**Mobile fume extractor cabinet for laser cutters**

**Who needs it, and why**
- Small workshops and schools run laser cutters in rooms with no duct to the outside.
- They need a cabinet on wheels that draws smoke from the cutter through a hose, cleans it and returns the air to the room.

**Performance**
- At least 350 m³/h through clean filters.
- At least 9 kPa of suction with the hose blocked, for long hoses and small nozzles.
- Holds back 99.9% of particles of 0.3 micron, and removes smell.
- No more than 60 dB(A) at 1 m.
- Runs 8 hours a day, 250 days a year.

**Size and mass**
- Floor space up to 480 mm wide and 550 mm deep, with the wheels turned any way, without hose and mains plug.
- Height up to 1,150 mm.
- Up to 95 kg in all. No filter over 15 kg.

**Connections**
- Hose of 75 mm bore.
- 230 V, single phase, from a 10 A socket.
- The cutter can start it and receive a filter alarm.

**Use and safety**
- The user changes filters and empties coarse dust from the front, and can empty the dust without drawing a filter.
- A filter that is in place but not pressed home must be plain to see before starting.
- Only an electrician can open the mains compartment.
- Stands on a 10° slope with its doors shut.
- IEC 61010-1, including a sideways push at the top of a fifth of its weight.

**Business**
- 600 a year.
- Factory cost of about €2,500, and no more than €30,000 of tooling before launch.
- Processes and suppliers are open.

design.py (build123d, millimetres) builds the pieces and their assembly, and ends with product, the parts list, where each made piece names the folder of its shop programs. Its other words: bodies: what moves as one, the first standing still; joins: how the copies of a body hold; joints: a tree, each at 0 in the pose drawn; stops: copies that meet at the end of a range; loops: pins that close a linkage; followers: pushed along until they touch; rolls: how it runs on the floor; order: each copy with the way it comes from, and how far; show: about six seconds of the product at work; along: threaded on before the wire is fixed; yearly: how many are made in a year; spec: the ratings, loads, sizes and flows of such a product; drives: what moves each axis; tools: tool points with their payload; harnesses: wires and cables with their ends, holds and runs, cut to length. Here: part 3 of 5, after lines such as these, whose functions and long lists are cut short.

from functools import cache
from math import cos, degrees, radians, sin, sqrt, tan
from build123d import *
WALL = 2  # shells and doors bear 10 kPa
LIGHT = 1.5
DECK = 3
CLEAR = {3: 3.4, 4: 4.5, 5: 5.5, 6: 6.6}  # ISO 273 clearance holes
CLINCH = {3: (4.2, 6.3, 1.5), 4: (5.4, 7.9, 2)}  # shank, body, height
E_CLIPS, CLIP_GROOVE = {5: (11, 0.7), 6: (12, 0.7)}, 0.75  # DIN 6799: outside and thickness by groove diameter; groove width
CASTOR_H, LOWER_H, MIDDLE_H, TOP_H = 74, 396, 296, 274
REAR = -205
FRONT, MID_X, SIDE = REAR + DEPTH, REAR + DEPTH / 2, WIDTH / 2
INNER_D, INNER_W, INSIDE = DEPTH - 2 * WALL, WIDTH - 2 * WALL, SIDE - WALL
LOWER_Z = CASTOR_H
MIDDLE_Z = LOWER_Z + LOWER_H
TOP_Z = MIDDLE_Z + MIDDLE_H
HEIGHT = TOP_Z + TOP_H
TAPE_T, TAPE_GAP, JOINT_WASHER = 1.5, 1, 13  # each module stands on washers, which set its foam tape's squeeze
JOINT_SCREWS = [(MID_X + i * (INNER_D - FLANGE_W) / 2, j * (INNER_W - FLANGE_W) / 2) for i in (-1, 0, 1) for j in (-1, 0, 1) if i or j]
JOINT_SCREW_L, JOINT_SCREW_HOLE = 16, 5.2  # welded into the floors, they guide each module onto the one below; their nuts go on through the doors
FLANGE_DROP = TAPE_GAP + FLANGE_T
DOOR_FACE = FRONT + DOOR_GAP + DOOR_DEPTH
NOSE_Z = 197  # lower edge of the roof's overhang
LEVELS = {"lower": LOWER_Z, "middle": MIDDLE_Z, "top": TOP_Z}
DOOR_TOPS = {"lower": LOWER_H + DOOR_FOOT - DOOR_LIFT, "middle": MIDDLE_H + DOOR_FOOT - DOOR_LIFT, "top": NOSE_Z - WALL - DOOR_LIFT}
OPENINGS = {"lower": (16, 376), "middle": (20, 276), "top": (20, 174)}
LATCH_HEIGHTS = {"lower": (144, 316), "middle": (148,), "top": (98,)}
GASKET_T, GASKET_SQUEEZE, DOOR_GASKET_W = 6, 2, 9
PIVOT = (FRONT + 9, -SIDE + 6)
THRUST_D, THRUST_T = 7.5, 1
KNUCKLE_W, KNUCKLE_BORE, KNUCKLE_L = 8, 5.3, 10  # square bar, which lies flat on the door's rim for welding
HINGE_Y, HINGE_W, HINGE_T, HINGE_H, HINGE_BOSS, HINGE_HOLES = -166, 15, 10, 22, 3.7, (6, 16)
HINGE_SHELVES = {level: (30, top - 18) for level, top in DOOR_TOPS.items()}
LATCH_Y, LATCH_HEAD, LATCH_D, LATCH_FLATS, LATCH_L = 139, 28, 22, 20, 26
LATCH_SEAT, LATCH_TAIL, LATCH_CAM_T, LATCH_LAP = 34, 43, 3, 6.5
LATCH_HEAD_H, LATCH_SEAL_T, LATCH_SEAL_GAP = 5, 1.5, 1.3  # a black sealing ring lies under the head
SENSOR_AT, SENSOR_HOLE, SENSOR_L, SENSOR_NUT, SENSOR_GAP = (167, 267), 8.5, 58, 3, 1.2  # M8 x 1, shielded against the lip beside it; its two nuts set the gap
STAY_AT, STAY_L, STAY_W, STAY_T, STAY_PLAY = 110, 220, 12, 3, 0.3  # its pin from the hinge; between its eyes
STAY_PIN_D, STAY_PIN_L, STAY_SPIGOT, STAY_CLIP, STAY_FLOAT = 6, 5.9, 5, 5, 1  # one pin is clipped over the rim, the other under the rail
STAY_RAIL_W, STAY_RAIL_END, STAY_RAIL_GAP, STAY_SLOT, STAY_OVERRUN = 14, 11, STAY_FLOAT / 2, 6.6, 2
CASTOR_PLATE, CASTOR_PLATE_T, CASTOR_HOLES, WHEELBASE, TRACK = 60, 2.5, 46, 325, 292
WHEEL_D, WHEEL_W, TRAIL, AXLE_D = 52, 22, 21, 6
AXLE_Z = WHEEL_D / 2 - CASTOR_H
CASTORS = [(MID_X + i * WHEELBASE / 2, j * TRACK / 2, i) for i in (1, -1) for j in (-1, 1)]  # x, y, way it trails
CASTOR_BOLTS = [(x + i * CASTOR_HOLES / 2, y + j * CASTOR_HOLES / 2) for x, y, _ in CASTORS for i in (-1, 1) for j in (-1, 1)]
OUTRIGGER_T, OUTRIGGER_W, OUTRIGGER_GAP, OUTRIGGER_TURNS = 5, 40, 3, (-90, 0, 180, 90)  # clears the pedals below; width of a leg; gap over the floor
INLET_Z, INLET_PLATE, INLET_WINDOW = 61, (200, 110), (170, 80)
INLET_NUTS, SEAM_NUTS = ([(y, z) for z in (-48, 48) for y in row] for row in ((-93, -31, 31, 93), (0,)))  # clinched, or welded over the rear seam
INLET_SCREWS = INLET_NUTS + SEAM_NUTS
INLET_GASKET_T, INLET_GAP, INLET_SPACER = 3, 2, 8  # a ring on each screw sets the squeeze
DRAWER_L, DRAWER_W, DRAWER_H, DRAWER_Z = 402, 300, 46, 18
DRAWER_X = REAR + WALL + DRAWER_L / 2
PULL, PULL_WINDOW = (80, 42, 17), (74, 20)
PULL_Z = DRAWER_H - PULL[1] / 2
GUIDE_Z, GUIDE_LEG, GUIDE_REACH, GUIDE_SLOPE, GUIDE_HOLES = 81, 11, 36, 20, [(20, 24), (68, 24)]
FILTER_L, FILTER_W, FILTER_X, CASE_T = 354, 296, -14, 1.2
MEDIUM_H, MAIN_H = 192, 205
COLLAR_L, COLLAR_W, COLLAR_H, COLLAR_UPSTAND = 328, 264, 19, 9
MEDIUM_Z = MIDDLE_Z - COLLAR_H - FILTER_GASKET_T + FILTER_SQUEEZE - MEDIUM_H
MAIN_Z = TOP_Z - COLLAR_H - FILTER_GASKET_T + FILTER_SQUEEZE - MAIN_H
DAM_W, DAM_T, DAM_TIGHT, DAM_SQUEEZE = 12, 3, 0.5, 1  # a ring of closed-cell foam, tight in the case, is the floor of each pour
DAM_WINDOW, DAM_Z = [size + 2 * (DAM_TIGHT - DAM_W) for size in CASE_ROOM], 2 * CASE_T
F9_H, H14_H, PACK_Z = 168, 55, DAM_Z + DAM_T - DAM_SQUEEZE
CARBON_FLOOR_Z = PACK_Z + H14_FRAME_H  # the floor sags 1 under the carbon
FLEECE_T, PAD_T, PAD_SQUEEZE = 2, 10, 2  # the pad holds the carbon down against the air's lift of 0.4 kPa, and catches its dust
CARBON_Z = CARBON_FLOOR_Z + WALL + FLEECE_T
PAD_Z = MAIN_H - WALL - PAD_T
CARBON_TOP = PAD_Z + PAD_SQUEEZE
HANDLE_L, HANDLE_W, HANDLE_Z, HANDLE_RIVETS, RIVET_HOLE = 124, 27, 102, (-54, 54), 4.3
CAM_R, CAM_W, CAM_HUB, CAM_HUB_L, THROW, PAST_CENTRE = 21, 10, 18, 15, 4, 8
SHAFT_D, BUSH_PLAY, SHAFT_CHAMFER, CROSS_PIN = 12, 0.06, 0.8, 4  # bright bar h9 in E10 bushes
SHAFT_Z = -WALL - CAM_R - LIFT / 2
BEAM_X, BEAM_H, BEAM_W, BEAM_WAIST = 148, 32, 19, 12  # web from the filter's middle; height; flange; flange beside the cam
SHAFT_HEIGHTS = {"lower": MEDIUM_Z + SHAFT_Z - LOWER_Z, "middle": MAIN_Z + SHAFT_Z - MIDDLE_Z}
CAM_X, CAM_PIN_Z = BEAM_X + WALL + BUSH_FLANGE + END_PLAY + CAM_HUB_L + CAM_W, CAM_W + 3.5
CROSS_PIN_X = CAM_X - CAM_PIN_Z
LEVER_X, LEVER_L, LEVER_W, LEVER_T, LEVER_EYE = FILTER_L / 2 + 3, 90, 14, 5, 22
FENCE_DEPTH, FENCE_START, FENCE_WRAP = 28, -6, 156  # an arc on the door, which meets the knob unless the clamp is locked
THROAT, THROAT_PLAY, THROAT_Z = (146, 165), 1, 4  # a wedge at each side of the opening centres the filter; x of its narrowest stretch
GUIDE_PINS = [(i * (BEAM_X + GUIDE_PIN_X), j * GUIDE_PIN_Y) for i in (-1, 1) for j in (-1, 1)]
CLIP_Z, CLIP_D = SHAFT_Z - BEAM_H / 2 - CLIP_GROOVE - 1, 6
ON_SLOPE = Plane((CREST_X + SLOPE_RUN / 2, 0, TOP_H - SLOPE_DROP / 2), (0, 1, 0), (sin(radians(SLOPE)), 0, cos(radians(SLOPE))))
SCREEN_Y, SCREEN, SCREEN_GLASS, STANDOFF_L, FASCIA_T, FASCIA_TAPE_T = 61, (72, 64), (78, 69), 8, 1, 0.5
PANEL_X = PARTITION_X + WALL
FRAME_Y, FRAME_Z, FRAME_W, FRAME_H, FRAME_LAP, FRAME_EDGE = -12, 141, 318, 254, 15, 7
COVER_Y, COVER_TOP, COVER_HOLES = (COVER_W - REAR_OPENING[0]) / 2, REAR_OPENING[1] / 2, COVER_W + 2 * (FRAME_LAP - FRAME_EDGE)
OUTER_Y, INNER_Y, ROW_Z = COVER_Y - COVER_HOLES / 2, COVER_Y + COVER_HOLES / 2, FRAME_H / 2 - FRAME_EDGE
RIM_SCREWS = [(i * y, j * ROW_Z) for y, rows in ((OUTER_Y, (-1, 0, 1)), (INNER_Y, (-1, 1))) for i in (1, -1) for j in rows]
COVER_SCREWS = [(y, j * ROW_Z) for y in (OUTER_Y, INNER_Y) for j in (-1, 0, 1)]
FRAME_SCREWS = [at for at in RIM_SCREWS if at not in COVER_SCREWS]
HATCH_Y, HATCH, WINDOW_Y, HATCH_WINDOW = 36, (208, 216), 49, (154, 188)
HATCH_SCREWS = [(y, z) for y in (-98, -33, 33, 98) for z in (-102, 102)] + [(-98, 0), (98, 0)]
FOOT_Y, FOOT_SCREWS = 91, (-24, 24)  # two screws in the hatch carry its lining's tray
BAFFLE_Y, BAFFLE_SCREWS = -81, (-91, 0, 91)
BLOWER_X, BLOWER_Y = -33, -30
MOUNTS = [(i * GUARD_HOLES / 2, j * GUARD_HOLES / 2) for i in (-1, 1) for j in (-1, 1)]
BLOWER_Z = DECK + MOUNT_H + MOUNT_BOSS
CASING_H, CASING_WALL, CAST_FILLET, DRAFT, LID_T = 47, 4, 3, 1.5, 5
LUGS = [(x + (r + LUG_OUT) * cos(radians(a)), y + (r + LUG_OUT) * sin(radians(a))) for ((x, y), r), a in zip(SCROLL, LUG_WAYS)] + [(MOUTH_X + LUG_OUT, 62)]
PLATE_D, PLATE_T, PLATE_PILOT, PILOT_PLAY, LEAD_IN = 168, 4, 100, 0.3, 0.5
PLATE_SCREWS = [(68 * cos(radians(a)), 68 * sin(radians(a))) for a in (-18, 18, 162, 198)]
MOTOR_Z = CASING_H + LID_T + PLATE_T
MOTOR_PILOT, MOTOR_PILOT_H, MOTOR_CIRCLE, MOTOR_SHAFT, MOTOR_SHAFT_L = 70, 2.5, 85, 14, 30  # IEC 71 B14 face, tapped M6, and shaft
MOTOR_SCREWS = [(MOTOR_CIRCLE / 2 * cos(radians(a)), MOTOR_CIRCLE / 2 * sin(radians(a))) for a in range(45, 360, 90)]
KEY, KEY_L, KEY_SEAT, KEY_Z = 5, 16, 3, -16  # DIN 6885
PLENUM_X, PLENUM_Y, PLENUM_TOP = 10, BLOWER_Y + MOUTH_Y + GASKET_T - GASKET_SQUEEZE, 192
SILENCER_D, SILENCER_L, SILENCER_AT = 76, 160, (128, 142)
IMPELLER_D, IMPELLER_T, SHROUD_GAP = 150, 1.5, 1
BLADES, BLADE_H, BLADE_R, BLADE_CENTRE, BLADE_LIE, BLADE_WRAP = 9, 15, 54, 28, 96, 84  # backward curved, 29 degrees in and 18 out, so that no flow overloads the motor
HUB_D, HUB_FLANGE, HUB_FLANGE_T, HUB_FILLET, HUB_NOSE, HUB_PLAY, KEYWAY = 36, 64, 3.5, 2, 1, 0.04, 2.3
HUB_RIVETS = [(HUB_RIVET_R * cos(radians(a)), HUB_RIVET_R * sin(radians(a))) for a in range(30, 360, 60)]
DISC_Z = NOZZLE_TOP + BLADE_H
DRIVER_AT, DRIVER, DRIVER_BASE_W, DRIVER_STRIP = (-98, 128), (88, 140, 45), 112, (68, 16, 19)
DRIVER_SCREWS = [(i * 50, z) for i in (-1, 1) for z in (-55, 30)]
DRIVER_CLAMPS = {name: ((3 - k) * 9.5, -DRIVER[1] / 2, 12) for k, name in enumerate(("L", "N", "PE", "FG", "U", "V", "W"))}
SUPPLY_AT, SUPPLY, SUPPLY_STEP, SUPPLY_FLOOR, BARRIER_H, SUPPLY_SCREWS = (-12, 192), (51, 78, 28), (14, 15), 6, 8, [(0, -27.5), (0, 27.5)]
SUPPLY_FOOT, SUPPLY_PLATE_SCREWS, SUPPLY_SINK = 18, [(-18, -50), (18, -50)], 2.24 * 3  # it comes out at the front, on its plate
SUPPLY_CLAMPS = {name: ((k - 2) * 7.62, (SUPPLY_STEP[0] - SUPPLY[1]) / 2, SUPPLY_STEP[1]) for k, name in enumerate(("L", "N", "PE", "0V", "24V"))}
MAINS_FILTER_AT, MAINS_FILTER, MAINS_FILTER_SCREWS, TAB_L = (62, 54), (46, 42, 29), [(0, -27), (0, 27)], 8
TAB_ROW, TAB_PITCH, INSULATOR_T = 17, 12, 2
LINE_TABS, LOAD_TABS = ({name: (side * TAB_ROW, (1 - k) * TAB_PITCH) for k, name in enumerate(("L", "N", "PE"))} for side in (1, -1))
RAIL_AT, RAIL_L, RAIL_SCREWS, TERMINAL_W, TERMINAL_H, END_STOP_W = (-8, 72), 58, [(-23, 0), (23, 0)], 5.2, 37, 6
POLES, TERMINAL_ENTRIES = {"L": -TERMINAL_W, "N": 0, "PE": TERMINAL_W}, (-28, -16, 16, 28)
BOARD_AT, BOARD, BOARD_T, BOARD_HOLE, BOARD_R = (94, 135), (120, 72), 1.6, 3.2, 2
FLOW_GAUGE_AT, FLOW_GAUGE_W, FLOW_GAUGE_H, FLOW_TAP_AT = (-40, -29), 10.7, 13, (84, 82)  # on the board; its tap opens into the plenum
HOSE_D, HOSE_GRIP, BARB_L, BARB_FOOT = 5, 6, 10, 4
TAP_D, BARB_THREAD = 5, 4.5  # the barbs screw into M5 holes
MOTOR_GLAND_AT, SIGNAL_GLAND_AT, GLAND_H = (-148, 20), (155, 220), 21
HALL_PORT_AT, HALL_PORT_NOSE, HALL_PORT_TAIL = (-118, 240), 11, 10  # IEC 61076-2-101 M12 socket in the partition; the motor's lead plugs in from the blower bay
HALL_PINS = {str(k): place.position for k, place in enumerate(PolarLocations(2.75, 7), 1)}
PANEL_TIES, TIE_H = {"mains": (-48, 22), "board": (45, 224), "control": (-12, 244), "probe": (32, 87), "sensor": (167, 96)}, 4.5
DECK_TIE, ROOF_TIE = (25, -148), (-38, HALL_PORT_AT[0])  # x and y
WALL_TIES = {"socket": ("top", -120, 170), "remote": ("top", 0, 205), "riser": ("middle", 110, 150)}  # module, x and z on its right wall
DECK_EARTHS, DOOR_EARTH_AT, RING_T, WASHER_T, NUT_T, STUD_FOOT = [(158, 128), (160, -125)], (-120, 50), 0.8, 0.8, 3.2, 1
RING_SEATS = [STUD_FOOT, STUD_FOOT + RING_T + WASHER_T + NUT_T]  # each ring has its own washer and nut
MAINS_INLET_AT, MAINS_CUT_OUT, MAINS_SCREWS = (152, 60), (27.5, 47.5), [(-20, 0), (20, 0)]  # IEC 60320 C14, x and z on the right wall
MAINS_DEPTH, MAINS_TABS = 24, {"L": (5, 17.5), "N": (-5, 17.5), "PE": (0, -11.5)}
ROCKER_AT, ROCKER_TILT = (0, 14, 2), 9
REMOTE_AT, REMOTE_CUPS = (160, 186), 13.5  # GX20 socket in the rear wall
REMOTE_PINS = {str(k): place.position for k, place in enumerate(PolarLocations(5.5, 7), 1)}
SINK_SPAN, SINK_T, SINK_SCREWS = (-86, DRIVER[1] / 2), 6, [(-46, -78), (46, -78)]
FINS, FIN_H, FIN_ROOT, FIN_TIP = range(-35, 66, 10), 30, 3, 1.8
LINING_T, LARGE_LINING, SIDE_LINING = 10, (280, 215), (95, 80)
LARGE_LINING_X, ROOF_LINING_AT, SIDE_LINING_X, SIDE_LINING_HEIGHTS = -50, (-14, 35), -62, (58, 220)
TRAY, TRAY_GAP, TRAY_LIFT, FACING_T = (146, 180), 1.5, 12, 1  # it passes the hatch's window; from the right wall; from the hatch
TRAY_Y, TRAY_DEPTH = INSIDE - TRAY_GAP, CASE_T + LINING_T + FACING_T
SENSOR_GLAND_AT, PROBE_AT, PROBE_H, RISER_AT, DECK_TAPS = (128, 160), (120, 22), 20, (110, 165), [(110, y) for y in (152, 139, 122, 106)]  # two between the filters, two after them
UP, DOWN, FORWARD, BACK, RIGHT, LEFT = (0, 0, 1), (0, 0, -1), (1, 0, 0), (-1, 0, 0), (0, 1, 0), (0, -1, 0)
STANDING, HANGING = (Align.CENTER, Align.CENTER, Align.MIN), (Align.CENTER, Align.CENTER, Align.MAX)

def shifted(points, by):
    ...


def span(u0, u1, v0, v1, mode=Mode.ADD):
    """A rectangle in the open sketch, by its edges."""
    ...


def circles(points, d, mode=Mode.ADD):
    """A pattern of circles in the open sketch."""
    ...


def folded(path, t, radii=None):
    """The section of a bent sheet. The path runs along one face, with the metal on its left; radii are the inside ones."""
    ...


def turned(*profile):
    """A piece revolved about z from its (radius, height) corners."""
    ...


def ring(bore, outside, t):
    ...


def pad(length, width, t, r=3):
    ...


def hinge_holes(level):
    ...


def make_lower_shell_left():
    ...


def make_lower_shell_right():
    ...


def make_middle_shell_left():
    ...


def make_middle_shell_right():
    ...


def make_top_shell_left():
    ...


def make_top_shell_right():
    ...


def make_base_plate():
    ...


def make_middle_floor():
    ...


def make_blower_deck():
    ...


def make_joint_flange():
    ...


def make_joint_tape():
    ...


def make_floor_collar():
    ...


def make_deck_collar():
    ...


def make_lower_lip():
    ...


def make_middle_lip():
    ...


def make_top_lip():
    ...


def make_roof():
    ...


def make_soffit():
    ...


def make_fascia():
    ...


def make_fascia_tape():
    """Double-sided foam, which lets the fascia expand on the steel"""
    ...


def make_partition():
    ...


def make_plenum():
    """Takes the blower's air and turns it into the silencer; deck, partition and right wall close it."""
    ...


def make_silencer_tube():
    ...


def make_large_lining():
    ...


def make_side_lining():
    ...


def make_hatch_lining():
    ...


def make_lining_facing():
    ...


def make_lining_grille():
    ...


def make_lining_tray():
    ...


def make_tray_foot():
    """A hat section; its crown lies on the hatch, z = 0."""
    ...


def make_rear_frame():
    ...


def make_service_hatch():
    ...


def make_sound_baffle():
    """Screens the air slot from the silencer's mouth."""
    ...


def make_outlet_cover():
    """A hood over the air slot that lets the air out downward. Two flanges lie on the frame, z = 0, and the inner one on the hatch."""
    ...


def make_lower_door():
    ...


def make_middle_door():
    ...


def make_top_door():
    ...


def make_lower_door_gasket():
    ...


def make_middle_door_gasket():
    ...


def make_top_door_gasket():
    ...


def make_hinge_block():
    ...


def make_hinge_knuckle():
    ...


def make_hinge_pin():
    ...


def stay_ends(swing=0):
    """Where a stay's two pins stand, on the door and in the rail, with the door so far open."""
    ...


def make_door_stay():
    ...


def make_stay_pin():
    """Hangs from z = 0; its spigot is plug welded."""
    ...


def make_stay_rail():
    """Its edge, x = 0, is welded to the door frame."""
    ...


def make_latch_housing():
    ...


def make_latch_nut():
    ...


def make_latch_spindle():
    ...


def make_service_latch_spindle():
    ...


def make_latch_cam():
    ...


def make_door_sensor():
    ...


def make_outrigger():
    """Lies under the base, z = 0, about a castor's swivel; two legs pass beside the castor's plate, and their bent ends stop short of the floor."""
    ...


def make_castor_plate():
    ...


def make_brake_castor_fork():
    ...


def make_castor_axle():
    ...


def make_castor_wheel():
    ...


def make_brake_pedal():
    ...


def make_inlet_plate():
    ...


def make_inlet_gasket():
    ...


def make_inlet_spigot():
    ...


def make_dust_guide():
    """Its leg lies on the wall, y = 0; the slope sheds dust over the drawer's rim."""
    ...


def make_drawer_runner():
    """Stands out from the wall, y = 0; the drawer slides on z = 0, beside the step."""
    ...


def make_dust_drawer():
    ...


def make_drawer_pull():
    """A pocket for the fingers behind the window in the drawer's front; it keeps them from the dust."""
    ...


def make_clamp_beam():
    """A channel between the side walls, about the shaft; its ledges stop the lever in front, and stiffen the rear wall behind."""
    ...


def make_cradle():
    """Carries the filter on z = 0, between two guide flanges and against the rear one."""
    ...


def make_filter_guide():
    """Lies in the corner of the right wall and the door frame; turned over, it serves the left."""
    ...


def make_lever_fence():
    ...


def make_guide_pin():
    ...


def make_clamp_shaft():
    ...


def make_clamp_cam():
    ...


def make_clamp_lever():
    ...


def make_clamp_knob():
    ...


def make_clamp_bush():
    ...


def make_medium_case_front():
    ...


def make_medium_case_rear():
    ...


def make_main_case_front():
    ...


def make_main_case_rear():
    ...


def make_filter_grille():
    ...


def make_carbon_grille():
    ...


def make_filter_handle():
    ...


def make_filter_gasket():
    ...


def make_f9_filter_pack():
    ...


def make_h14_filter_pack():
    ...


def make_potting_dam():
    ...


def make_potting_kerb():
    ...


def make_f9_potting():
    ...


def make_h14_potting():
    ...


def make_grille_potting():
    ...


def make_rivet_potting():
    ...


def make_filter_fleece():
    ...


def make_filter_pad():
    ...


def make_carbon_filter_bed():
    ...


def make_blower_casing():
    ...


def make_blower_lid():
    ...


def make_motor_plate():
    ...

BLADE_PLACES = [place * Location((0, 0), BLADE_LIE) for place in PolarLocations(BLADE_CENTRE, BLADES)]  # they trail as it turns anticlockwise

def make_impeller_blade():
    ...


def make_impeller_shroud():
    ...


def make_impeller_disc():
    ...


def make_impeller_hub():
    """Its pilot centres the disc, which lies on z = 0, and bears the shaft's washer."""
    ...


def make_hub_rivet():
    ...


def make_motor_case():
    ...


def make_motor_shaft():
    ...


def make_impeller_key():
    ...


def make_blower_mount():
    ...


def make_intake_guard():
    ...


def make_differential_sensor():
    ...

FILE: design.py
def sink_profile():
    with BuildSketch() as profile:
        span(*SINK_SPAN, -SINK_T, 0)
        with Locations(*[(z, -SINK_T) for z in FINS]):
            Polygon((-FIN_ROOT / 2, 0), (-FIN_TIP / 2, -FIN_H), (FIN_TIP / 2, -FIN_H), (FIN_ROOT / 2, 0), align=None)
        fillet(profile.vertices(), 0.8)
    return profile.sketch


def make_heat_sink():
    with BuildPart() as sink:
        with BuildSketch(Plane.YZ):
            add(sink_profile())
        extrude(amount=DRIVER_BASE_W / 2, both=True)
        with Locations(*DRIVER_SCREWS, *SINK_SCREWS):
            Hole(2)  # tapped M4
    return sink.part


def make_driver_terminal_strip():
    with BuildPart() as strip:
        with Locations((0, (DRIVER_STRIP[1] - DRIVER[1]) / 2, DECK)):
            Box(*DRIVER_STRIP, align=STANDING)
        with Locations(*DRIVER_CLAMPS.values()):
            Box(4, 20, 4, mode=Mode.SUBTRACT)
            with Locations((0, 6, 10)):  # slotted screws in their wells
                Cylinder(2.5, 6, mode=Mode.SUBTRACT)
                Box(0.8, 4, 8, mode=Mode.SUBTRACT)
    return strip.part


def make_power_supply():
    (width, length, height), step = SUPPLY, SUPPLY_STEP[0]
    with BuildPart() as supply:
        Box(*SUPPLY, align=STANDING)
        with Locations((0, -length / 2, SUPPLY_FLOOR)):
            Box(width, 2 * step, height, align=STANDING, mode=Mode.SUBTRACT)
        with Locations((0, step / 2, height)):
            with GridLocations(8, 8, 4, 6):
                Cylinder(2.5, 2, mode=Mode.SUBTRACT)
        with Locations(*SUPPLY_SCREWS):
            Cylinder(1.5, 4, align=STANDING, mode=Mode.SUBTRACT)
    return supply.part


def make_supply_terminal_strip():
    (step, ledge), pitch = SUPPLY_STEP, SUPPLY_CLAMPS["0V"][0]
    with BuildPart() as strip:
        with Locations(SUPPLY_CLAMPS["PE"]):
            Box(len(SUPPLY_CLAMPS) * pitch + 1, step, ledge - SUPPLY_FLOOR, align=HANGING)
            with GridLocations(pitch, 0, len(SUPPLY_CLAMPS) + 1, 1):
                Box(1, step, BARRIER_H, align=STANDING)
        with Locations(*SUPPLY_CLAMPS.values()):  # M3 screws between barriers
            add(turned((0, 0), (1.5, 0), (1.5, RING_T), (2.6, RING_T), (2.6, 3), (0, 3)))
    return strip.part


def make_supply_terminal_cover():
    """Lies on the barriers, and reaches over the forks to their insulated sleeves."""
    step, width = SUPPLY_STEP[0], len(SUPPLY_CLAMPS) * SUPPLY_CLAMPS["0V"][0] + 1
    with BuildPart() as cover:
        with BuildSketch(Plane(Vector(SUPPLY_CLAMPS["PE"]) + (0, step / 2), FORWARD, LEFT)):
            span(-width / 2 - 1, width / 2 + 1, -2, BARRIER_H + 1)
            span(-width / 2, width / 2, -2, BARRIER_H, Mode.SUBTRACT)
        extrude(amount=step + 4)
    return cover.part


def make_supply_plate():
    width, length, _ = SUPPLY
    with BuildPart() as plate:
        with BuildSketch():
            with Locations((0, -SUPPLY_FOOT / 2)):
                RectangleRounded(width, length + SUPPLY_FOOT, 3)
            circles(SUPPLY_PLATE_SCREWS, CLEAR[4], Mode.SUBTRACT)
        extrude(amount=DECK)
        with Locations(*[Location(at, (180, 0, 0)) for at in SUPPLY_SCREWS]):
            CounterSinkHole(CLEAR[3] / 2, SUPPLY_SINK / 2, counter_sink_angle=90)
    return plate.part


def make_mains_filter():
    with BuildPart() as can:
        with BuildSketch():
            SlotOverall(66, 14, rotation=90)
            circles(MAINS_FILTER_SCREWS, CLEAR[4], Mode.SUBTRACT)
        extrude(amount=1)
        add(pad(*MAINS_FILTER))
        with Locations((*LINE_TABS["PE"], MAINS_FILTER[2])):
            Box(0.8, 6.3, INSULATOR_T + TAB_L, align=STANDING)
    return can.part


def make_tab_insulator():
    with BuildPart() as insulator:
        add(pad(9, 2 * TAB_PITCH - 2, INSULATOR_T, 2))
        with GridLocations(0, TAB_PITCH, 1, 2):
            Box(0.8, 6.3, INSULATOR_T + TAB_L, align=STANDING)
    return insulator.part


def make_terminal_rail():
    with BuildPart() as rail:  # EN 60715, 35 x 7.5
        with BuildSketch(Plane.YZ):
            add(folded([(-17.5, 6.5), (-13.5, 6.5), (-13.5, 0), (13.5, 0), (13.5, 6.5), (17.5, 6.5)], 1, [0.8] * 4))
        extrude(amount=RAIL_L / 2, both=True)
        with Locations(*RAIL_SCREWS):
            Hole(CLEAR[4] / 2)
    return rail.part


def rail_block(length, height, width):
    """A block whose foot snaps over the rail."""
    with BuildPart() as block:
        with BuildSketch(Plane.YZ) as side:
            span(-length / 2, length / 2, 2, height)
            chamfer(side.vertices().group_by(Axis.Y)[-1], 3)
            span(-16.7, 16.7, 2, 7.5, Mode.SUBTRACT)
            span(-17.55, 17.55, 6.45, 7.5, Mode.SUBTRACT)
        extrude(amount=width / 2, both=True)
    return block.part


def make_rail_terminal():
    with BuildPart() as terminal:
        add(rail_block(72, TERMINAL_H, TERMINAL_W))
        with Locations(*[(0, y, TERMINAL_H) for y in TERMINAL_ENTRIES]):
            Hole(1.9, 12)
        with Locations(*[(0, y - 5.5 * y / abs(y), TERMINAL_H) for y in TERMINAL_ENTRIES]):  # release buttons
            Box(3, 3, 3, mode=Mode.SUBTRACT)
    return terminal.part


def make_end_stop():
    return rail_block(46, 32, END_STOP_W)


def make_tie_mount():
    with BuildPart() as mount:
        add(pad(19, 19, 1.5, 2))
        Box(9, 9, TIE_H, align=STANDING)
        with Locations((0, 0, 1.5)):
            for turn in (0, 90):
                Box(10, 4, 1.6, rotation=(0, 0, turn), align=STANDING, mode=Mode.SUBTRACT)
    return mount.part


def make_mains_inlet():
    pins = [(-7, -15.5), (7, -15.5), (0, -11.5)]  # IEC 60320 C14
    with BuildPart() as inlet:
        with BuildSketch() as flange:
            Polygon((-15.5, -26), (15.5, -26), (26, 0), (15.5, 26), (-15.5, 26), (-26, 0), align=None)
            fillet(flange.vertices(), 4)
        extrude(amount=3)
        with BuildSketch():
            RectangleRounded(MAINS_CUT_OUT[0] - 0.4, MAINS_CUT_OUT[1] - 0.4, 2.3)
        extrude(amount=-MAINS_DEPTH)
        with BuildSketch(Plane.XY.offset(3)):
            with Locations((0, -13.5)):
                Polygon((-12.3, -8.3), (12.3, -8.3), (12.3, 3.3), (7.3, 8.3), (-7.3, 8.3), (-12.3, 3.3), align=None)
        extrude(amount=-16.5, mode=Mode.SUBTRACT)
        with Locations(*[(x, y, -14) for x, y in pins]):
            Box(2, 4, 15.5, align=STANDING)
        with Locations(*[(x, y, -MAINS_DEPTH) for x, y in MAINS_TABS.values()]):  # 4.8 tabs: earth, and both switched poles
            Box(0.8, 4.8, TAB_L, align=HANGING)
        with Locations(ROCKER_AT):
            Box(19.2, 13, 16, mode=Mode.SUBTRACT)
        with BuildSketch(Plane.XY.offset(3)):  # fuse drawer
            Rectangle(24, 8)
            Rectangle(23, 7, mode=Mode.SUBTRACT)
        extrude(amount=-1.5, mode=Mode.SUBTRACT)
        with Locations(*[(x, y, 3) for x, y in MAINS_SCREWS]):
            CounterSinkHole(CLEAR[3] / 2, 3.36, counter_sink_angle=90)
    return inlet.part


def make_mains_rocker():
    with BuildPart() as rocker:
        with BuildSketch(Plane.XZ):
            Polygon((-8.2, -3), (8.2, -3), (8.8, 3.2), (0, 1.8), (-8.8, 3.2), align=None)
        extrude(amount=6.3, both=True)
    return rocker.part


def make_remote_socket():
    with BuildPart() as socket:
        add(turned((0, -8.5), (10, -8.5), (10, -2.5), (12, -2.5), (12, 0), (10, 0), (10, 13), (8.5, 13), (8.5, 1), (0, 1)))
        with BuildSketch(Plane.XY.offset(-REMOTE_CUPS)):
            circles([(0, 0), *REMOTE_PINS.values()], 1.5)
        extrude(amount=REMOTE_CUPS + 11)
    return socket.part


def make_hall_socket():
    """Its flange lies on z = 0, and its M16 x 1.5 nose passes the partition."""
    nose, floor = HALL_PORT_NOSE, HALL_PORT_NOSE - 9
    with BuildPart() as socket:
        add(turned((0, -HALL_PORT_TAIL), (6.5, -HALL_PORT_TAIL), (6.5, 0), (8, 0), (8, nose), (6, nose), (6, floor), (4.1, floor), (4.1, nose), (0, nose)))
        add(hex_nut(12, 19, 4), rotation=(180, 0, 0))
        with BuildSketch(Plane.XY.offset(nose)):
            circles([(0, 0), *HALL_PINS.values()], 0.9)
        extrude(amount=-6, mode=Mode.SUBTRACT)
    return socket.part


def cable_gland(d, cable):
    """As tightened on its cable."""
    r = d / 2
    with BuildPart() as gland:
        add(turned((cable / 2, -8), (r, -8), (r, GLAND_H - 3), (r - 2, GLAND_H), (cable / 2, GLAND_H)))
        add(hex_nut(d - 2, d + 3, 4))
        with Locations((0, 0, 7)):
            add(hex_nut(d - 2, d + 3, 9))
    return gland.part


def barb_tail(foot):
    """A tail for hose of 3 bore, rising from foot."""
    teeth = [(r, foot + z) for z in (2, 6) for r in (1.5, 1.85)]
    return turned((1, foot), (1.5, foot), *teeth, (1.4, foot + BARB_L), (1, foot + BARB_L))


def make_pressure_tap():
    with BuildPart() as tap:
        add(hex_nut(2, 8, BARB_FOOT))
        add(barb_tail(BARB_FOOT))
        add(ring(2, TAP_D, BARB_THREAD), rotation=(180, 0, 0))
    return tap.part


def make_bulkhead_barb():
    with BuildPart() as barb:
        add(make_pressure_tap())
        add(barb_tail(BARB_THREAD), rotation=(180, 0, 0))
    return barb.part


# ---------------------------------------------------------------- fasteners

def socket_screw(d, length, head, key, socket):
    """head: its outline from the shank outward and up to the top."""
    r, top = d / 2, head[-1][1]
    with BuildPart() as screw:
        add(turned((0, -length), (0.8 * r, -length), (r, 0.2 * r - length), *head, (0, top)))
        with BuildSketch(Plane.XY.offset(top)):
            RegularPolygon(key / 2, 6, major_radius=False)
        extrude(amount=-socket, mode=Mode.SUBTRACT)
    return screw.part


@cache
def button_screw(d, length):
    head = [(0.5 * d, 0), (0.95 * d, 0), (0.95 * d, 0.1 * d), (0.75 * d, 0.35 * d), (0.42 * d, 0.55 * d)]  # ISO 7380
    return socket_screw(d, length, head, (d + 1) / 2, 0.33 * d)


@cache
def cap_screw(d, length):
    r = 0.75 * d + 0.5  # ISO 4762
    return socket_screw(d, length, [(d / 2, 0), (r, 0), (r, 0.9 * d), (0.9 * r, d)], d - 1, 0.55 * d)


@cache
def countersunk_screw(d, length):
    return socket_screw(d, length, [(d / 2, -0.62 * d), (1.12 * d, 0)], 2 * d / 3, 0.4 * d)  # ISO 10642


@cache
def hex_nut(bore, flats, height):
    with BuildPart() as nut:
        with BuildSketch():
            RegularPolygon(flats / 2, 6, major_radius=False)
            Circle(bore / 2, mode=Mode.SUBTRACT)
        extrude(amount=height)
    return nut.part


@cache
def clinch_nut(d):
    shank, body, height = CLINCH[d]
    return turned((d / 2, -0.9), (shank / 2, -0.9), (shank / 2, 0), (body / 2, 0), (body / 2, height), (d / 2, height))


def make_castor_bolt():
    with BuildPart() as bolt:  # ISO 4017 M6 x 10
        with BuildSketch():
            RegularPolygon(5, 6, major_radius=False)
        extrude(amount=4)
        Cylinder(3, 10, align=HANGING)
    return bolt.part


def make_joint_screw():
    return turned((0, -JOINT_SCREW_L), (1.8, -JOINT_SCREW_L), (2.5, 1 - JOINT_SCREW_L), (2.5, 0), (6, 0), (6, 2), (5.5, 2.5), (0, 2.5))


def make_joint_nut():
    with BuildPart() as nut:  # DIN 6923 M5
        add(hex_nut(5, 8, 5))
        add(ring(5, 11.8, 1))
    return nut.part


def make_screen_screw():
    return turned((0, -5), (1.5, -5), (1.5, 0), (3, 0), (3, 5), (6, 5), (6, 7.5), (0, 7.5))  # DIN 464 M3 x 5


def make_earth_stud():
    return turned((0, 0), (2.75, 0), (2.75, 1), (2, 1), (2, 12), (0, 12))


def make_handle_rivet():
    grip = -LIGHT - CASE_T
    return turned((1, grip - 4), (2.2, grip - 4), (3, grip - 1.5), (3, grip), (2, grip),
                  (2, 0), (4.2, 0), (4.2, 0.6), (2.7, 1.4), (1, 1.7), (1, 0.5), (0, 0.5), (0, grip - 4))


def make_spring_pin():
    with BuildPart() as pin:
        with BuildSketch():
            Circle(CROSS_PIN / 2)
            Circle(CROSS_PIN / 2 - 0.8, mode=Mode.SUBTRACT)
            span(0, CROSS_PIN, -0.25, 0.25, Mode.SUBTRACT)
        extrude(amount=CAM_HUB / 2, both=True)
    return pin.part


def e_clip(d):
    (outside, t), jaw = E_CLIPS[d], d / 2 - 0.4
    with BuildPart() as clip:
        with BuildSketch():
            Circle(outside / 2)
            Circle(d / 2, mode=Mode.SUBTRACT)
            span(-outside, 0, -jaw, jaw, Mode.SUBTRACT)
        extrude(amount=t)
    return clip.part


# ---------------------------------------------------------------- places

def facing(point, way, across=None):
    """Puts a piece's origin at point, with its z along way and its x along across."""
    return Location(Plane(point, across or (RIGHT if way[0] else FORWARD), way))


def on_panel(at, lift=0, way=FORWARD):
    return facing((PANEL_X + lift, at[0], TOP_Z + at[1]), way)


def on_deck(at, lift=0, way=UP):
    return facing((*at, TOP_Z + DECK + lift), way)


def on_frame(at, lift=0, way=FORWARD):
    return facing((REAR + lift, FRAME_Y + at[0], TOP_Z + FRAME_Z + at[1]), way)


def on_door(level, at=(0, 0), lift=0, way=FORWARD):
    return facing((DOOR_FACE + lift, at[0], LEVELS[level] + at[1]), way)


def earthed(seats):
    """The places of a cover's screws; the first stands on a serrated washer, which cuts the coat."""
    return [seats[0] * Pos(0, 0, WASHER_T), *seats[1:]]


def at_opening(level, x):
    return facing((x, 0, LEVELS[level] + sum(OPENINGS[level]) / 2), FORWARD)


HALVES = [Rot(0, 0, 0), Rot(0, 0, 180)]
LOWER, MIDDLE, TOP = (Pos(0, 0, z) for z in LEVELS.values())
MEDIUM, MAIN = FILTERS = [Pos(FILTER_X, 0, z) for z in (MEDIUM_Z, MAIN_Z)]
SHAFTS = [place * Pos(0, 0, SHAFT_Z) for place in FILTERS]
OVER_CENTRE = Rot(PAST_CENTRE, 0, 0)
SWIVELS = [facing((x, y, CASTOR_H), UP, (way, 0, 0)) for x, y, way in CASTORS]
OUTRIGGERS = [Pos(x, y, CASTOR_H) * Rot(0, 0, turn) for (x, y, _), turn in zip(CASTORS, OUTRIGGER_TURNS)]
AXLE = Location((TRAIL, 0, AXLE_Z), (90, 0, 0))
INLET = facing((REAR, 0, LOWER_Z + INLET_Z), BACK)
LATCHES = [(level, z) for level in LEVELS for z in LATCH_HEIGHTS[level]]
LATCH_PLACES = [on_door(level, (LATCH_Y, z)) for level, z in LATCHES]
HINGES = [Pos(*PIVOT, LEVELS[level] + z) for level in LEVELS for z in HINGE_SHELVES[level]]
HINGE_SCREWS = [(y, LEVELS[level] + z) for level in LEVELS for y, z in hinge_holes(level)]

STAY_LEVELS = [Pos(0, 0, LEVELS[level] + top - 2 * STAY_T - STAY_FLOAT / 2) for level, top in DOOR_TOPS.items()]
STAY_EYE, STAY_SLIDER = stay_ends()
STAY_PINS = [facing(STAY_EYE + (0, 0, STAY_T), DOWN), facing(STAY_SLIDER, UP)]
HANDLE = facing((FILTER_L / 2, 0, HANDLE_Z), FORWARD)
FRAME_SEATS = [on_frame(at, -WALL, BACK) for at in FRAME_SCREWS]
HATCH_SEATS = [on_frame(at, -WALL - LIGHT, BACK) for at in shifted(HATCH_SCREWS, (HATCH_Y, 0))]
COVER_SEATS = [on_frame((y, z), -WALL - LIGHT * (2 if y == INNER_Y else 1), BACK) for y, z in COVER_SCREWS]
ABSORBER = on_frame((TRAY_Y - FRAME_Y, 0), TRAY_LIFT - WALL)
BLOWER = Pos(BLOWER_X, BLOWER_Y, TOP_Z + BLOWER_Z)
MOTOR, IMPELLER = BLOWER * Pos(0, 0, MOTOR_Z), BLOWER * Pos(0, 0, DISC_Z)
SILENCER = facing((PLENUM_X + LIGHT, SILENCER_AT[0], TOP_Z + SILENCER_AT[1]), BACK)
DISPLAY = TOP * Location(ON_SLOPE) * Pos(SCREEN_Y, 0, -STANDOFF_L)
MAINS = facing((MAINS_INLET_AT[0], SIDE, TOP_Z + MAINS_INLET_AT[1]), RIGHT, BACK)
EARTHS = [*map(on_deck, DECK_EARTHS), on_door("top", DOOR_EARTH_AT, -WALL, BACK)]
RINGS = [EARTHS[0] * Pos(0, 0, z) for z in RING_SEATS] + [stud * Pos(0, 0, STUD_FOOT) for stud in EARTHS[1:]]
POWER = on_panel(SUPPLY_AT, DECK)
CONTROL = on_panel(BOARD_AT, STANDOFF_L - WALL)
FLOW_GAUGE = CONTROL * Pos(*FLOW_GAUGE_AT, BOARD_T)
REMOTE = facing((REAR + WALL, REMOTE_AT[0], TOP_Z + REMOTE_AT[1]), BACK)
HALL_PORT = on_panel(HALL_PORT_AT, 0, BACK)
DOOR_SENSOR = on_door("middle", SENSOR_AT, -WALL - SENSOR_GAP)
TIES = {**{name: on_panel(at) for name, at in PANEL_TIES.items()}, "motor": on_deck(DECK_TIE), "hall": facing((*ROOF_TIE, HEIGHT - WALL), DOWN),
        **{name: facing((x, INSIDE, LEVELS[level] + z), LEFT) for name, (level, x, z) in WALL_TIES.items()}}
TAPS = [MIDDLE * Pos(*RISER_AT, DECK), *map(on_deck, DECK_TAPS), on_panel(FLOW_TAP_AT)]
OVER = Rot(180, 0, 0)

if __name__ == "__main__":
    flange, tape, floor_collar, deck_collar = make_joint_flange(), make_joint_tape(), make_floor_collar(), make_deck_collar()
    lower_lip, middle_lip, top_lip = make_lower_lip(), make_middle_lip(), make_top_lip()
    dust_guide, runner, large_lining, side_lining = make_dust_guide(), make_drawer_runner(), make_large_lining(), make_side_lining()
    castor_plate, brake_fork, pedal, outrigger = make_castor_plate(), make_brake_castor_fork(), make_brake_pedal(), make_outrigger()
    axle, wheel, castor_bolt = make_castor_axle(), make_castor_wheel(), make_castor_bolt()
    hinge_block, hinge_pin, knuckle = make_hinge_block(), make_hinge_pin(), make_hinge_knuckle()
    stay, stay_pin, stay_rail, stay_clip = make_door_stay(), make_stay_pin(), make_stay_rail(), e_clip(STAY_CLIP)
    joint_washer, inlet_spacer = ring(7, JOINT_WASHER, TAPE_GAP), ring(4.3, INLET_SPACER, INLET_GAP)
    joint_screw, joint_nut, screen_screw, hinge_washer = make_joint_screw(), make_joint_nut(), make_screen_screw(), ring(KNUCKLE_BORE, THRUST_D, THRUST_T)
    filter_guide, fence, rivet_potting, latch_seal = make_filter_guide(), make_lever_fence(), make_rivet_potting(), ring(LATCH_D, LATCH_HEAD, LATCH_SEAL_T)
    latch_housing, latch_nut, spindle, latch_cam = make_latch_housing(), make_latch_nut(), make_latch_spindle(), make_latch_cam()
    beam, cradle, guide_pin, guide_clip, bush = make_clamp_beam(), make_cradle(), make_guide_pin(), e_clip(CLIP_D), make_clamp_bush()
    shaft, cam, lever, knob, spring_pin = make_clamp_shaft(), make_clamp_cam(), make_clamp_lever(), make_clamp_knob(), make_spring_pin()
    grille, handle, rivet, filter_gasket = make_filter_grille(), make_filter_handle(), make_handle_rivet(), make_filter_gasket()
    carbon_grille, dam = make_carbon_grille(), make_potting_dam()
    blade, hub_rivet, mount, wide_washer = make_impeller_blade(), make_hub_rivet(), make_blower_mount(), ring(5.3, 15, 1)
    standoff, terminal = ring(3, CLINCH[3][0], STANDOFF_L), make_rail_terminal()
    tap, earth_stud, earth_washer, end_stop = make_pressure_tap(), make_earth_stud(), ring(4.3, 8, WASHER_T), make_end_stop()
    gauge, tie_mount, insulator = make_differential_sensor(), make_tie_mount(), make_tab_insulator()

    assembly = Compound(children=[
        LOWER * make_base_plate(),  # Base plate-1
        LOWER * make_lower_shell_left(),  # Lower shell left-1
        LOWER * make_lower_shell_right(),  # Lower shell right-1
        *[at_opening("lower", FRONT - WALL) * half * lower_lip for half in HALVES],  # Lower lip
        *[Pos(MID_X, 0, LOWER_Z + GUIDE_Z) * half * Pos(0, -INSIDE) * dust_guide for half in HALVES],  # Dust guide
        *[Pos(MID_X, 0, LOWER_Z + DRAWER_Z) * half * Pos(0, -INSIDE) * runner for half in HALVES],  # Drawer runner
        Pos(DRAWER_X, 0, LOWER_Z + DRAWER_Z) * make_dust_drawer(),  # Dust drawer-1
        facing((DRAWER_X + DRAWER_L / 2 - LIGHT - PULL[2], 0, LOWER_Z + DRAWER_Z + PULL_Z), FORWARD) * make_drawer_pull(),  # Drawer pull-1
        INLET * make_inlet_gasket(),  # Inlet gasket-1
        *[INLET * Pos(*at) * inlet_spacer for at in INLET_SCREWS],  # Inlet spacer
        INLET * Pos(0, 0, INLET_GAP) * make_inlet_plate(),  # Inlet plate-1
        INLET * Pos(0, 0, INLET_GAP) * make_inlet_spigot(),  # Inlet spigot-1
        *[INLET * Pos(*at, INLET_GAP + WALL) * button_screw(4, 10) for at in INLET_SCREWS],  # Inlet screw
        *[INLET * Pos(*at, -WALL) * OVER * clinch_nut(4) for at in INLET_NUTS],  # Inlet nut
        *[INLET * Pos(*at, -WALL) * OVER * hex_nut(4, 9, 3.5) for at in SEAM_NUTS],  # Seam nut

        *[place * outrigger for place in OUTRIGGERS],  # Outrigger
        *[place * castor_plate for place in SWIVELS],  # Brake castor plate
        *[place * brake_fork for place in SWIVELS],  # Brake castor fork
        *[place * AXLE * axle for place in SWIVELS],  # Brake castor axle
        *[place * AXLE * wheel for place in SWIVELS],  # Brake castor wheel
        *[place * pedal for place in SWIVELS],  # Brake pedal
        *[LOWER * Pos(*at, -CASTOR_PLATE_T) * OVER * castor_bolt for at in CASTOR_BOLTS],  # Castor bolt

        MIDDLE * make_middle_floor(),  # Middle floor-1
        MIDDLE * make_middle_shell_left(),  # Middle shell left-1
        MIDDLE * make_middle_shell_right(),  # Middle shell right-1
        *[at_opening("middle", FRONT - WALL) * half * middle_lip for half in HALVES],  # Middle lip
        *[MIDDLE * Pos(FILTER_X, 0, -COLLAR_H) * half * floor_collar for half in HALVES],  # Floor collar
        *[level * Pos(MID_X, 0, -FLANGE_DROP) * flange for level in (MIDDLE, TOP)],  # Joint flange
        *[level * Pos(MID_X, 0, -TAPE_GAP) * tape for level in (MIDDLE, TOP)],  # Joint tape
        *[level * Pos(*at, -TAPE_GAP) * joint_washer for level in (MIDDLE, TOP) for at in JOINT_SCREWS],  # Joint washer
        *[level * Pos(*at, DECK) * joint_screw for level in (MIDDLE, TOP) for at in JOINT_SCREWS],  # Joint screw
        *[level * Pos(*at, -FLANGE_DROP) * OVER * joint_nut for level in (MIDDLE, TOP) for at in JOINT_SCREWS],  # Joint nut
        DOOR_SENSOR * make_door_sensor(),  # Door sensor-1
        *[facing((x, SENSOR_AT[0], MIDDLE_Z + SENSOR_AT[1]), way, UP) * hex_nut(8, 13, SENSOR_NUT) for x, way in ((FRONT, FORWARD), (FRONT - WALL, BACK))],  # Sensor nut

        TOP * make_blower_deck(),  # Blower deck-1
        TOP * make_top_shell_left(),  # Top shell left-1
        TOP * make_top_shell_right(),  # Top shell right-1
        *[at_opening("top", FRONT - WALL) * half * top_lip for half in HALVES],  # Top lip
        *[TOP * Pos(FILTER_X, 0, -COLLAR_H) * half * deck_collar for half in HALVES],  # Deck collar
        TOP * make_roof(),  # Roof-1
        TOP * Pos(0, 0, NOSE_Z - WALL) * make_soffit(),  # Soffit-1
        TOP * Location(ON_SLOPE) * make_fascia_tape(),  # Fascia tape-1
        TOP * Location(ON_SLOPE) * Pos(0, 0, FASCIA_TAPE_T) * make_fascia(),  # Fascia-1
        on_panel((0, 0), -WALL) * make_partition(),  # Partition-1
        TOP * make_plenum(),  # Plenum-1
        SILENCER * make_silencer_tube(),  # Silencer tube-1
        facing((LARGE_LINING_X, -INSIDE, TOP_Z + FRAME_Z), RIGHT) * large_lining,  # Large lining-1
        facing((*ROOF_LINING_AT, HEIGHT - WALL), DOWN, RIGHT) * large_lining,  # Large lining-2
        *[facing((SIDE_LINING_X, INSIDE, TOP_Z + z), LEFT) * side_lining for z in SIDE_LINING_HEIGHTS],  # Side lining
        ABSORBER * make_lining_tray(),  # Lining tray-1
        ABSORBER * Pos(0, 0, CASE_T) * make_hatch_lining(),  # Hatch lining-1
        ABSORBER * Pos(0, 0, CASE_T + LINING_T) * make_lining_facing(),  # Lining facing-1
        ABSORBER * Pos(0, 0, TRAY_DEPTH) * make_lining_grille(),  # Lining grille-1
        on_frame((FOOT_Y, 0), -WALL) * make_tray_foot(),  # Tray foot-1
        *[on_frame((FOOT_Y, z), CASE_T - WALL) * clinch_nut(4) for z in FOOT_SCREWS],  # Tray nut
        *[on_frame((FOOT_Y, z), -WALL - LIGHT, BACK) * button_screw(4, 8) for z in FOOT_SCREWS],  # Tray screw

        on_frame((0, 0)) * make_rear_frame(),  # Rear frame-1
        on_frame((HATCH_Y, 0), -WALL) * make_service_hatch(),  # Service hatch-1
        on_frame((BAFFLE_Y, 0)) * make_sound_baffle(),  # Sound baffle-1
        on_frame((COVER_Y, 0), -WALL) * make_outlet_cover(),  # Outlet cover-1
        *[seats[0] * earth_washer for seats in (FRAME_SEATS, HATCH_SEATS, COVER_SEATS)],  # Cover washer
        *[seat * button_screw(4, 10) for seat in earthed(COVER_SEATS)],  # Cover screw
        on_frame((INNER_Y, 0)) * clinch_nut(4),  # Cover nut-1
        *[seat * button_screw(4, 8) for seat in earthed(FRAME_SEATS)],  # Frame screw
        *[on_frame(at, WALL) * clinch_nut(4) for at in RIM_SCREWS],  # Frame nut
        *[seat * button_screw(4, 8) for seat in earthed(HATCH_SEATS)],  # Hatch screw
        *[on_frame(at) * clinch_nut(4) for at in shifted(HATCH_SCREWS, (HATCH_Y, 0))],  # Hatch nut
        *[on_frame((BAFFLE_Y, z), -WALL, BACK) * button_screw(4, 8) for z in BAFFLE_SCREWS],  # Baffle screw
        *[on_frame((BAFFLE_Y, z), LIGHT) * clinch_nut(4) for z in BAFFLE_SCREWS],  # Baffle nut

        on_door("lower") * make_lower_door(),  # Lower door-1
        on_door("middle") * make_middle_door(),  # Middle door-1
        on_door("top") * make_top_door(),  # Top door-1
        at_opening("lower", DOOR_FACE - WALL - GASKET_T) * make_lower_door_gasket(),  # Lower door gasket-1
        at_opening("middle", DOOR_FACE - WALL - GASKET_T) * make_middle_door_gasket(),  # Middle door gasket-1
        at_opening("top", DOOR_FACE - WALL - GASKET_T) * make_top_door_gasket(),  # Top door gasket-1
        *[place * hinge_block for place in HINGES],  # Hinge block
        *[place * Pos(0, 0, -HINGE_H) * hinge_pin for place in HINGES],  # Hinge pin
        *[place * hinge_washer for place in HINGES],  # Hinge washer
        *[place * Pos(0, 0, THRUST_T) * knuckle for place in HINGES],  # Hinge knuckle
        *[facing((FRONT + HINGE_T, *at), FORWARD) * button_screw(4, 16) for at in HINGE_SCREWS],  # Hinge screw
        *[facing((FRONT - WALL, *at), BACK) * clinch_nut(4) for at in HINGE_SCREWS],  # Hinge nut
        *[level * Pos(FRONT, 0, -STAY_RAIL_GAP) * stay_rail for level in STAY_LEVELS],  # Stay rail
        *[level * facing(STAY_EYE, UP, STAY_SLIDER - STAY_EYE) * stay for level in STAY_LEVELS],  # Door stay
        *[level * place * stay_pin for level in STAY_LEVELS for place in STAY_PINS],  # Stay pin
        *[level * place * Pos(0, 0, -STAY_T - STAY_FLOAT) * OVER * stay_clip for level in STAY_LEVELS for place in STAY_PINS],  # Stay clip
        *[place * latch_housing for place in LATCH_PLACES[:-1]],  # Latch housing
        *[place * Pos(0, 0, -WALL) * latch_nut for place in LATCH_PLACES[:-1]],  # Latch nut
        *[place * spindle for place in LATCH_PLACES[:-1]],  # Latch spindle
        *[place * latch_cam for place in LATCH_PLACES[:-1]],  # Latch cam
        LATCH_PLACES[-1] * latch_housing,  # Service latch housing-1
        LATCH_PLACES[-1] * Pos(0, 0, -WALL) * latch_nut,  # Service latch nut-1
        LATCH_PLACES[-1] * make_service_latch_spindle(),  # Service latch spindle-1
        LATCH_PLACES[-1] * latch_cam,  # Service latch cam-1
        *[place * latch_seal for place in LATCH_PLACES],  # Latch seal
        *[place * Pos(0, 0, -LATCH_SEAT - LATCH_CAM_T) * OVER * hex_nut(8, 13, 4) for place in LATCH_PLACES],  # Latch cam nut

        *[place * half * Pos(BEAM_X, 0) * beam for place in SHAFTS for half in HALVES],  # Clamp beam
        *[place * half * facing((BEAM_X + WALL, 0, 0), FORWARD) * bush for place in SHAFTS for half in HALVES],  # Clamp bush
        *[place * OVER_CENTRE * shaft for place in SHAFTS],  # Clamp shaft
        *[place * OVER_CENTRE * half * facing((CAM_X, 0, 0), BACK, UP) * cam for place in SHAFTS for half in HALVES],  # Clamp cam
        *[place * OVER_CENTRE * half * Pos(CROSS_PIN_X, 0) * spring_pin for place in SHAFTS for half in HALVES],  # Spring pin
        *[place * facing((LEVER_X, 0, 0), FORWARD, LEFT) * lever for place in SHAFTS],  # Clamp lever
        *[place * facing((LEVER_X + LEVER_T, -LEVER_L, 0), FORWARD) * knob for place in SHAFTS],  # Clamp knob
        *[place * facing((LEVER_X, -LEVER_L, 0), BACK) * countersunk_screw(6, 12) for place in SHAFTS],  # Knob screw
        *[place * cradle for place in FILTERS],  # Cradle
        *[place * Pos(*at) * guide_pin for place in FILTERS for at in GUIDE_PINS],  # Guide pin
        *[place * Pos(*at, CLIP_Z) * Rot(0, 0, 90) * guide_clip for place in FILTERS for at in GUIDE_PINS],  # Guide clip
        *[Pos(0, 0, z + THROAT_Z) * side * filter_guide for z in (MEDIUM_Z, MAIN_Z) for side in (OVER, Pos())],  # Filter guide
        *[on_door(level, (0, z), -WALL) * Rot(0, 0, FENCE_START) * fence for level, z in SHAFT_HEIGHTS.items()],  # Lever fence

        MEDIUM * make_medium_case_front(),  # Medium case front-1
        MEDIUM * HALVES[1] * make_medium_case_rear(),  # Medium case rear-1
        *[MEDIUM * Pos(0, 0, z) * grille for z in (CASE_T, MEDIUM_H - CASE_T)],  # Medium filter grille
        MEDIUM * Pos(0, 0, PACK_Z) * make_f9_filter_pack(),  # F9 filter pack-1
        MEDIUM * make_f9_potting(),  # F9 potting-1
        MEDIUM * HANDLE * handle,  # Medium filter handle-1
        MAIN * make_main_case_front(),  # Main case front-1
        MAIN * HALVES[1] * make_main_case_rear(),  # Main case rear-1
        MAIN * Pos(0, 0, CASE_T) * grille,  # Main filter grille-1
        MAIN * Pos(0, 0, PACK_Z) * make_h14_filter_pack(),  # H14 filter pack-1
        MAIN * make_h14_potting(),  # H14 potting-1
        *[MAIN * Pos(0, 0, z) * carbon_grille for z in (CARBON_FLOOR_Z, MAIN_H - WALL)],  # Carbon grille
        MAIN * Pos(0, 0, CARBON_Z - FLEECE_T) * make_filter_fleece(),  # Filter fleece-1
        MAIN * Pos(0, 0, CARBON_Z) * make_carbon_filter_bed(),  # Carbon filter bed-1
        MAIN * Pos(0, 0, PAD_Z) * make_filter_pad(),  # Filter pad-1
        *[place * Pos(0, 0, z) * dam for place, z in ((MEDIUM, DAM_Z), (MAIN, DAM_Z), (MAIN, CARBON_TOP - DAM_T))],  # Potting dam
        MAIN * Pos(0, 0, PAD_Z) * make_potting_kerb(),  # Potting kerb-1
        MAIN * make_grille_potting(),  # Grille potting-1
        *[MAIN * HANDLE * Location((u, 0, -CASE_T), (0, 180, 0)) * rivet_potting for u in HANDLE_RIVETS],  # Rivet potting
        MAIN * HANDLE * handle,  # Main filter handle-1
        *[place * HANDLE * Pos(u, 0, LIGHT) * rivet for place in FILTERS for u in HANDLE_RIVETS],  # Handle rivet
        *[place * Pos(0, 0, h) * filter_gasket for place, h in zip(FILTERS, (MEDIUM_H, MAIN_H))],  # Filter gasket

        BLOWER * make_blower_casing(),  # Blower casing-1
        BLOWER * Pos(0, 0, CASING_H) * make_blower_lid(),  # Blower lid-1
        BLOWER * Pos(0, 0, CASING_H + LID_T) * make_motor_plate(),  # Motor plate-1
        MOTOR * make_motor_case(),  # Motor case-1
        MOTOR * make_motor_shaft(),  # Motor shaft-1
        MOTOR * facing((MOTOR_SHAFT / 2 - KEY_SEAT, 0, KEY_Z), FORWARD, UP) * make_impeller_key(),  # Impeller key-1
        IMPELLER * make_impeller_hub(),  # Impeller hub-1
        IMPELLER * make_impeller_disc(),  # Impeller disc-1
        *[IMPELLER * Pos(*at) * OVER * hub_rivet for at in HUB_RIVETS],  # Hub rivet
        *[IMPELLER * place * blade for place in BLADE_PLACES],  # Impeller blade
        IMPELLER * Pos(0, 0, -BLADE_H - IMPELLER_T) * make_impeller_shroud(),  # Impeller shroud-1
        IMPELLER * Pos(0, 0, -HUB_NOSE) * OVER * ring(5.3, 20, 3),  # Impeller washer-1
        IMPELLER * Pos(0, 0, -HUB_NOSE - 3) * OVER * cap_screw(5, 16),  # Impeller screw-1
        *[MOTOR * Pos(*at, -PLATE_T - DECK) * OVER * cap_screw(6, 16) for at in MOTOR_SCREWS],  # Motor screw
        *[MOTOR * Pos(*at) * wide_washer for at in PLATE_SCREWS],  # Plate washer
        *[MOTOR * Pos(*at, 1) * button_screw(5, 10) for at in PLATE_SCREWS],  # Plate screw
        *[BLOWER * Pos(*at, CASING_H + LID_T) * button_screw(4, 12) for at in LUGS],  # Lid screw
        *[BLOWER * Pos(*at, DECK - BLOWER_Z) * mount for at in MOUNTS],  # Blower mount
        BLOWER * Pos(0, 0, -BLOWER_Z) * OVER * make_intake_guard(),  # Intake guard-1
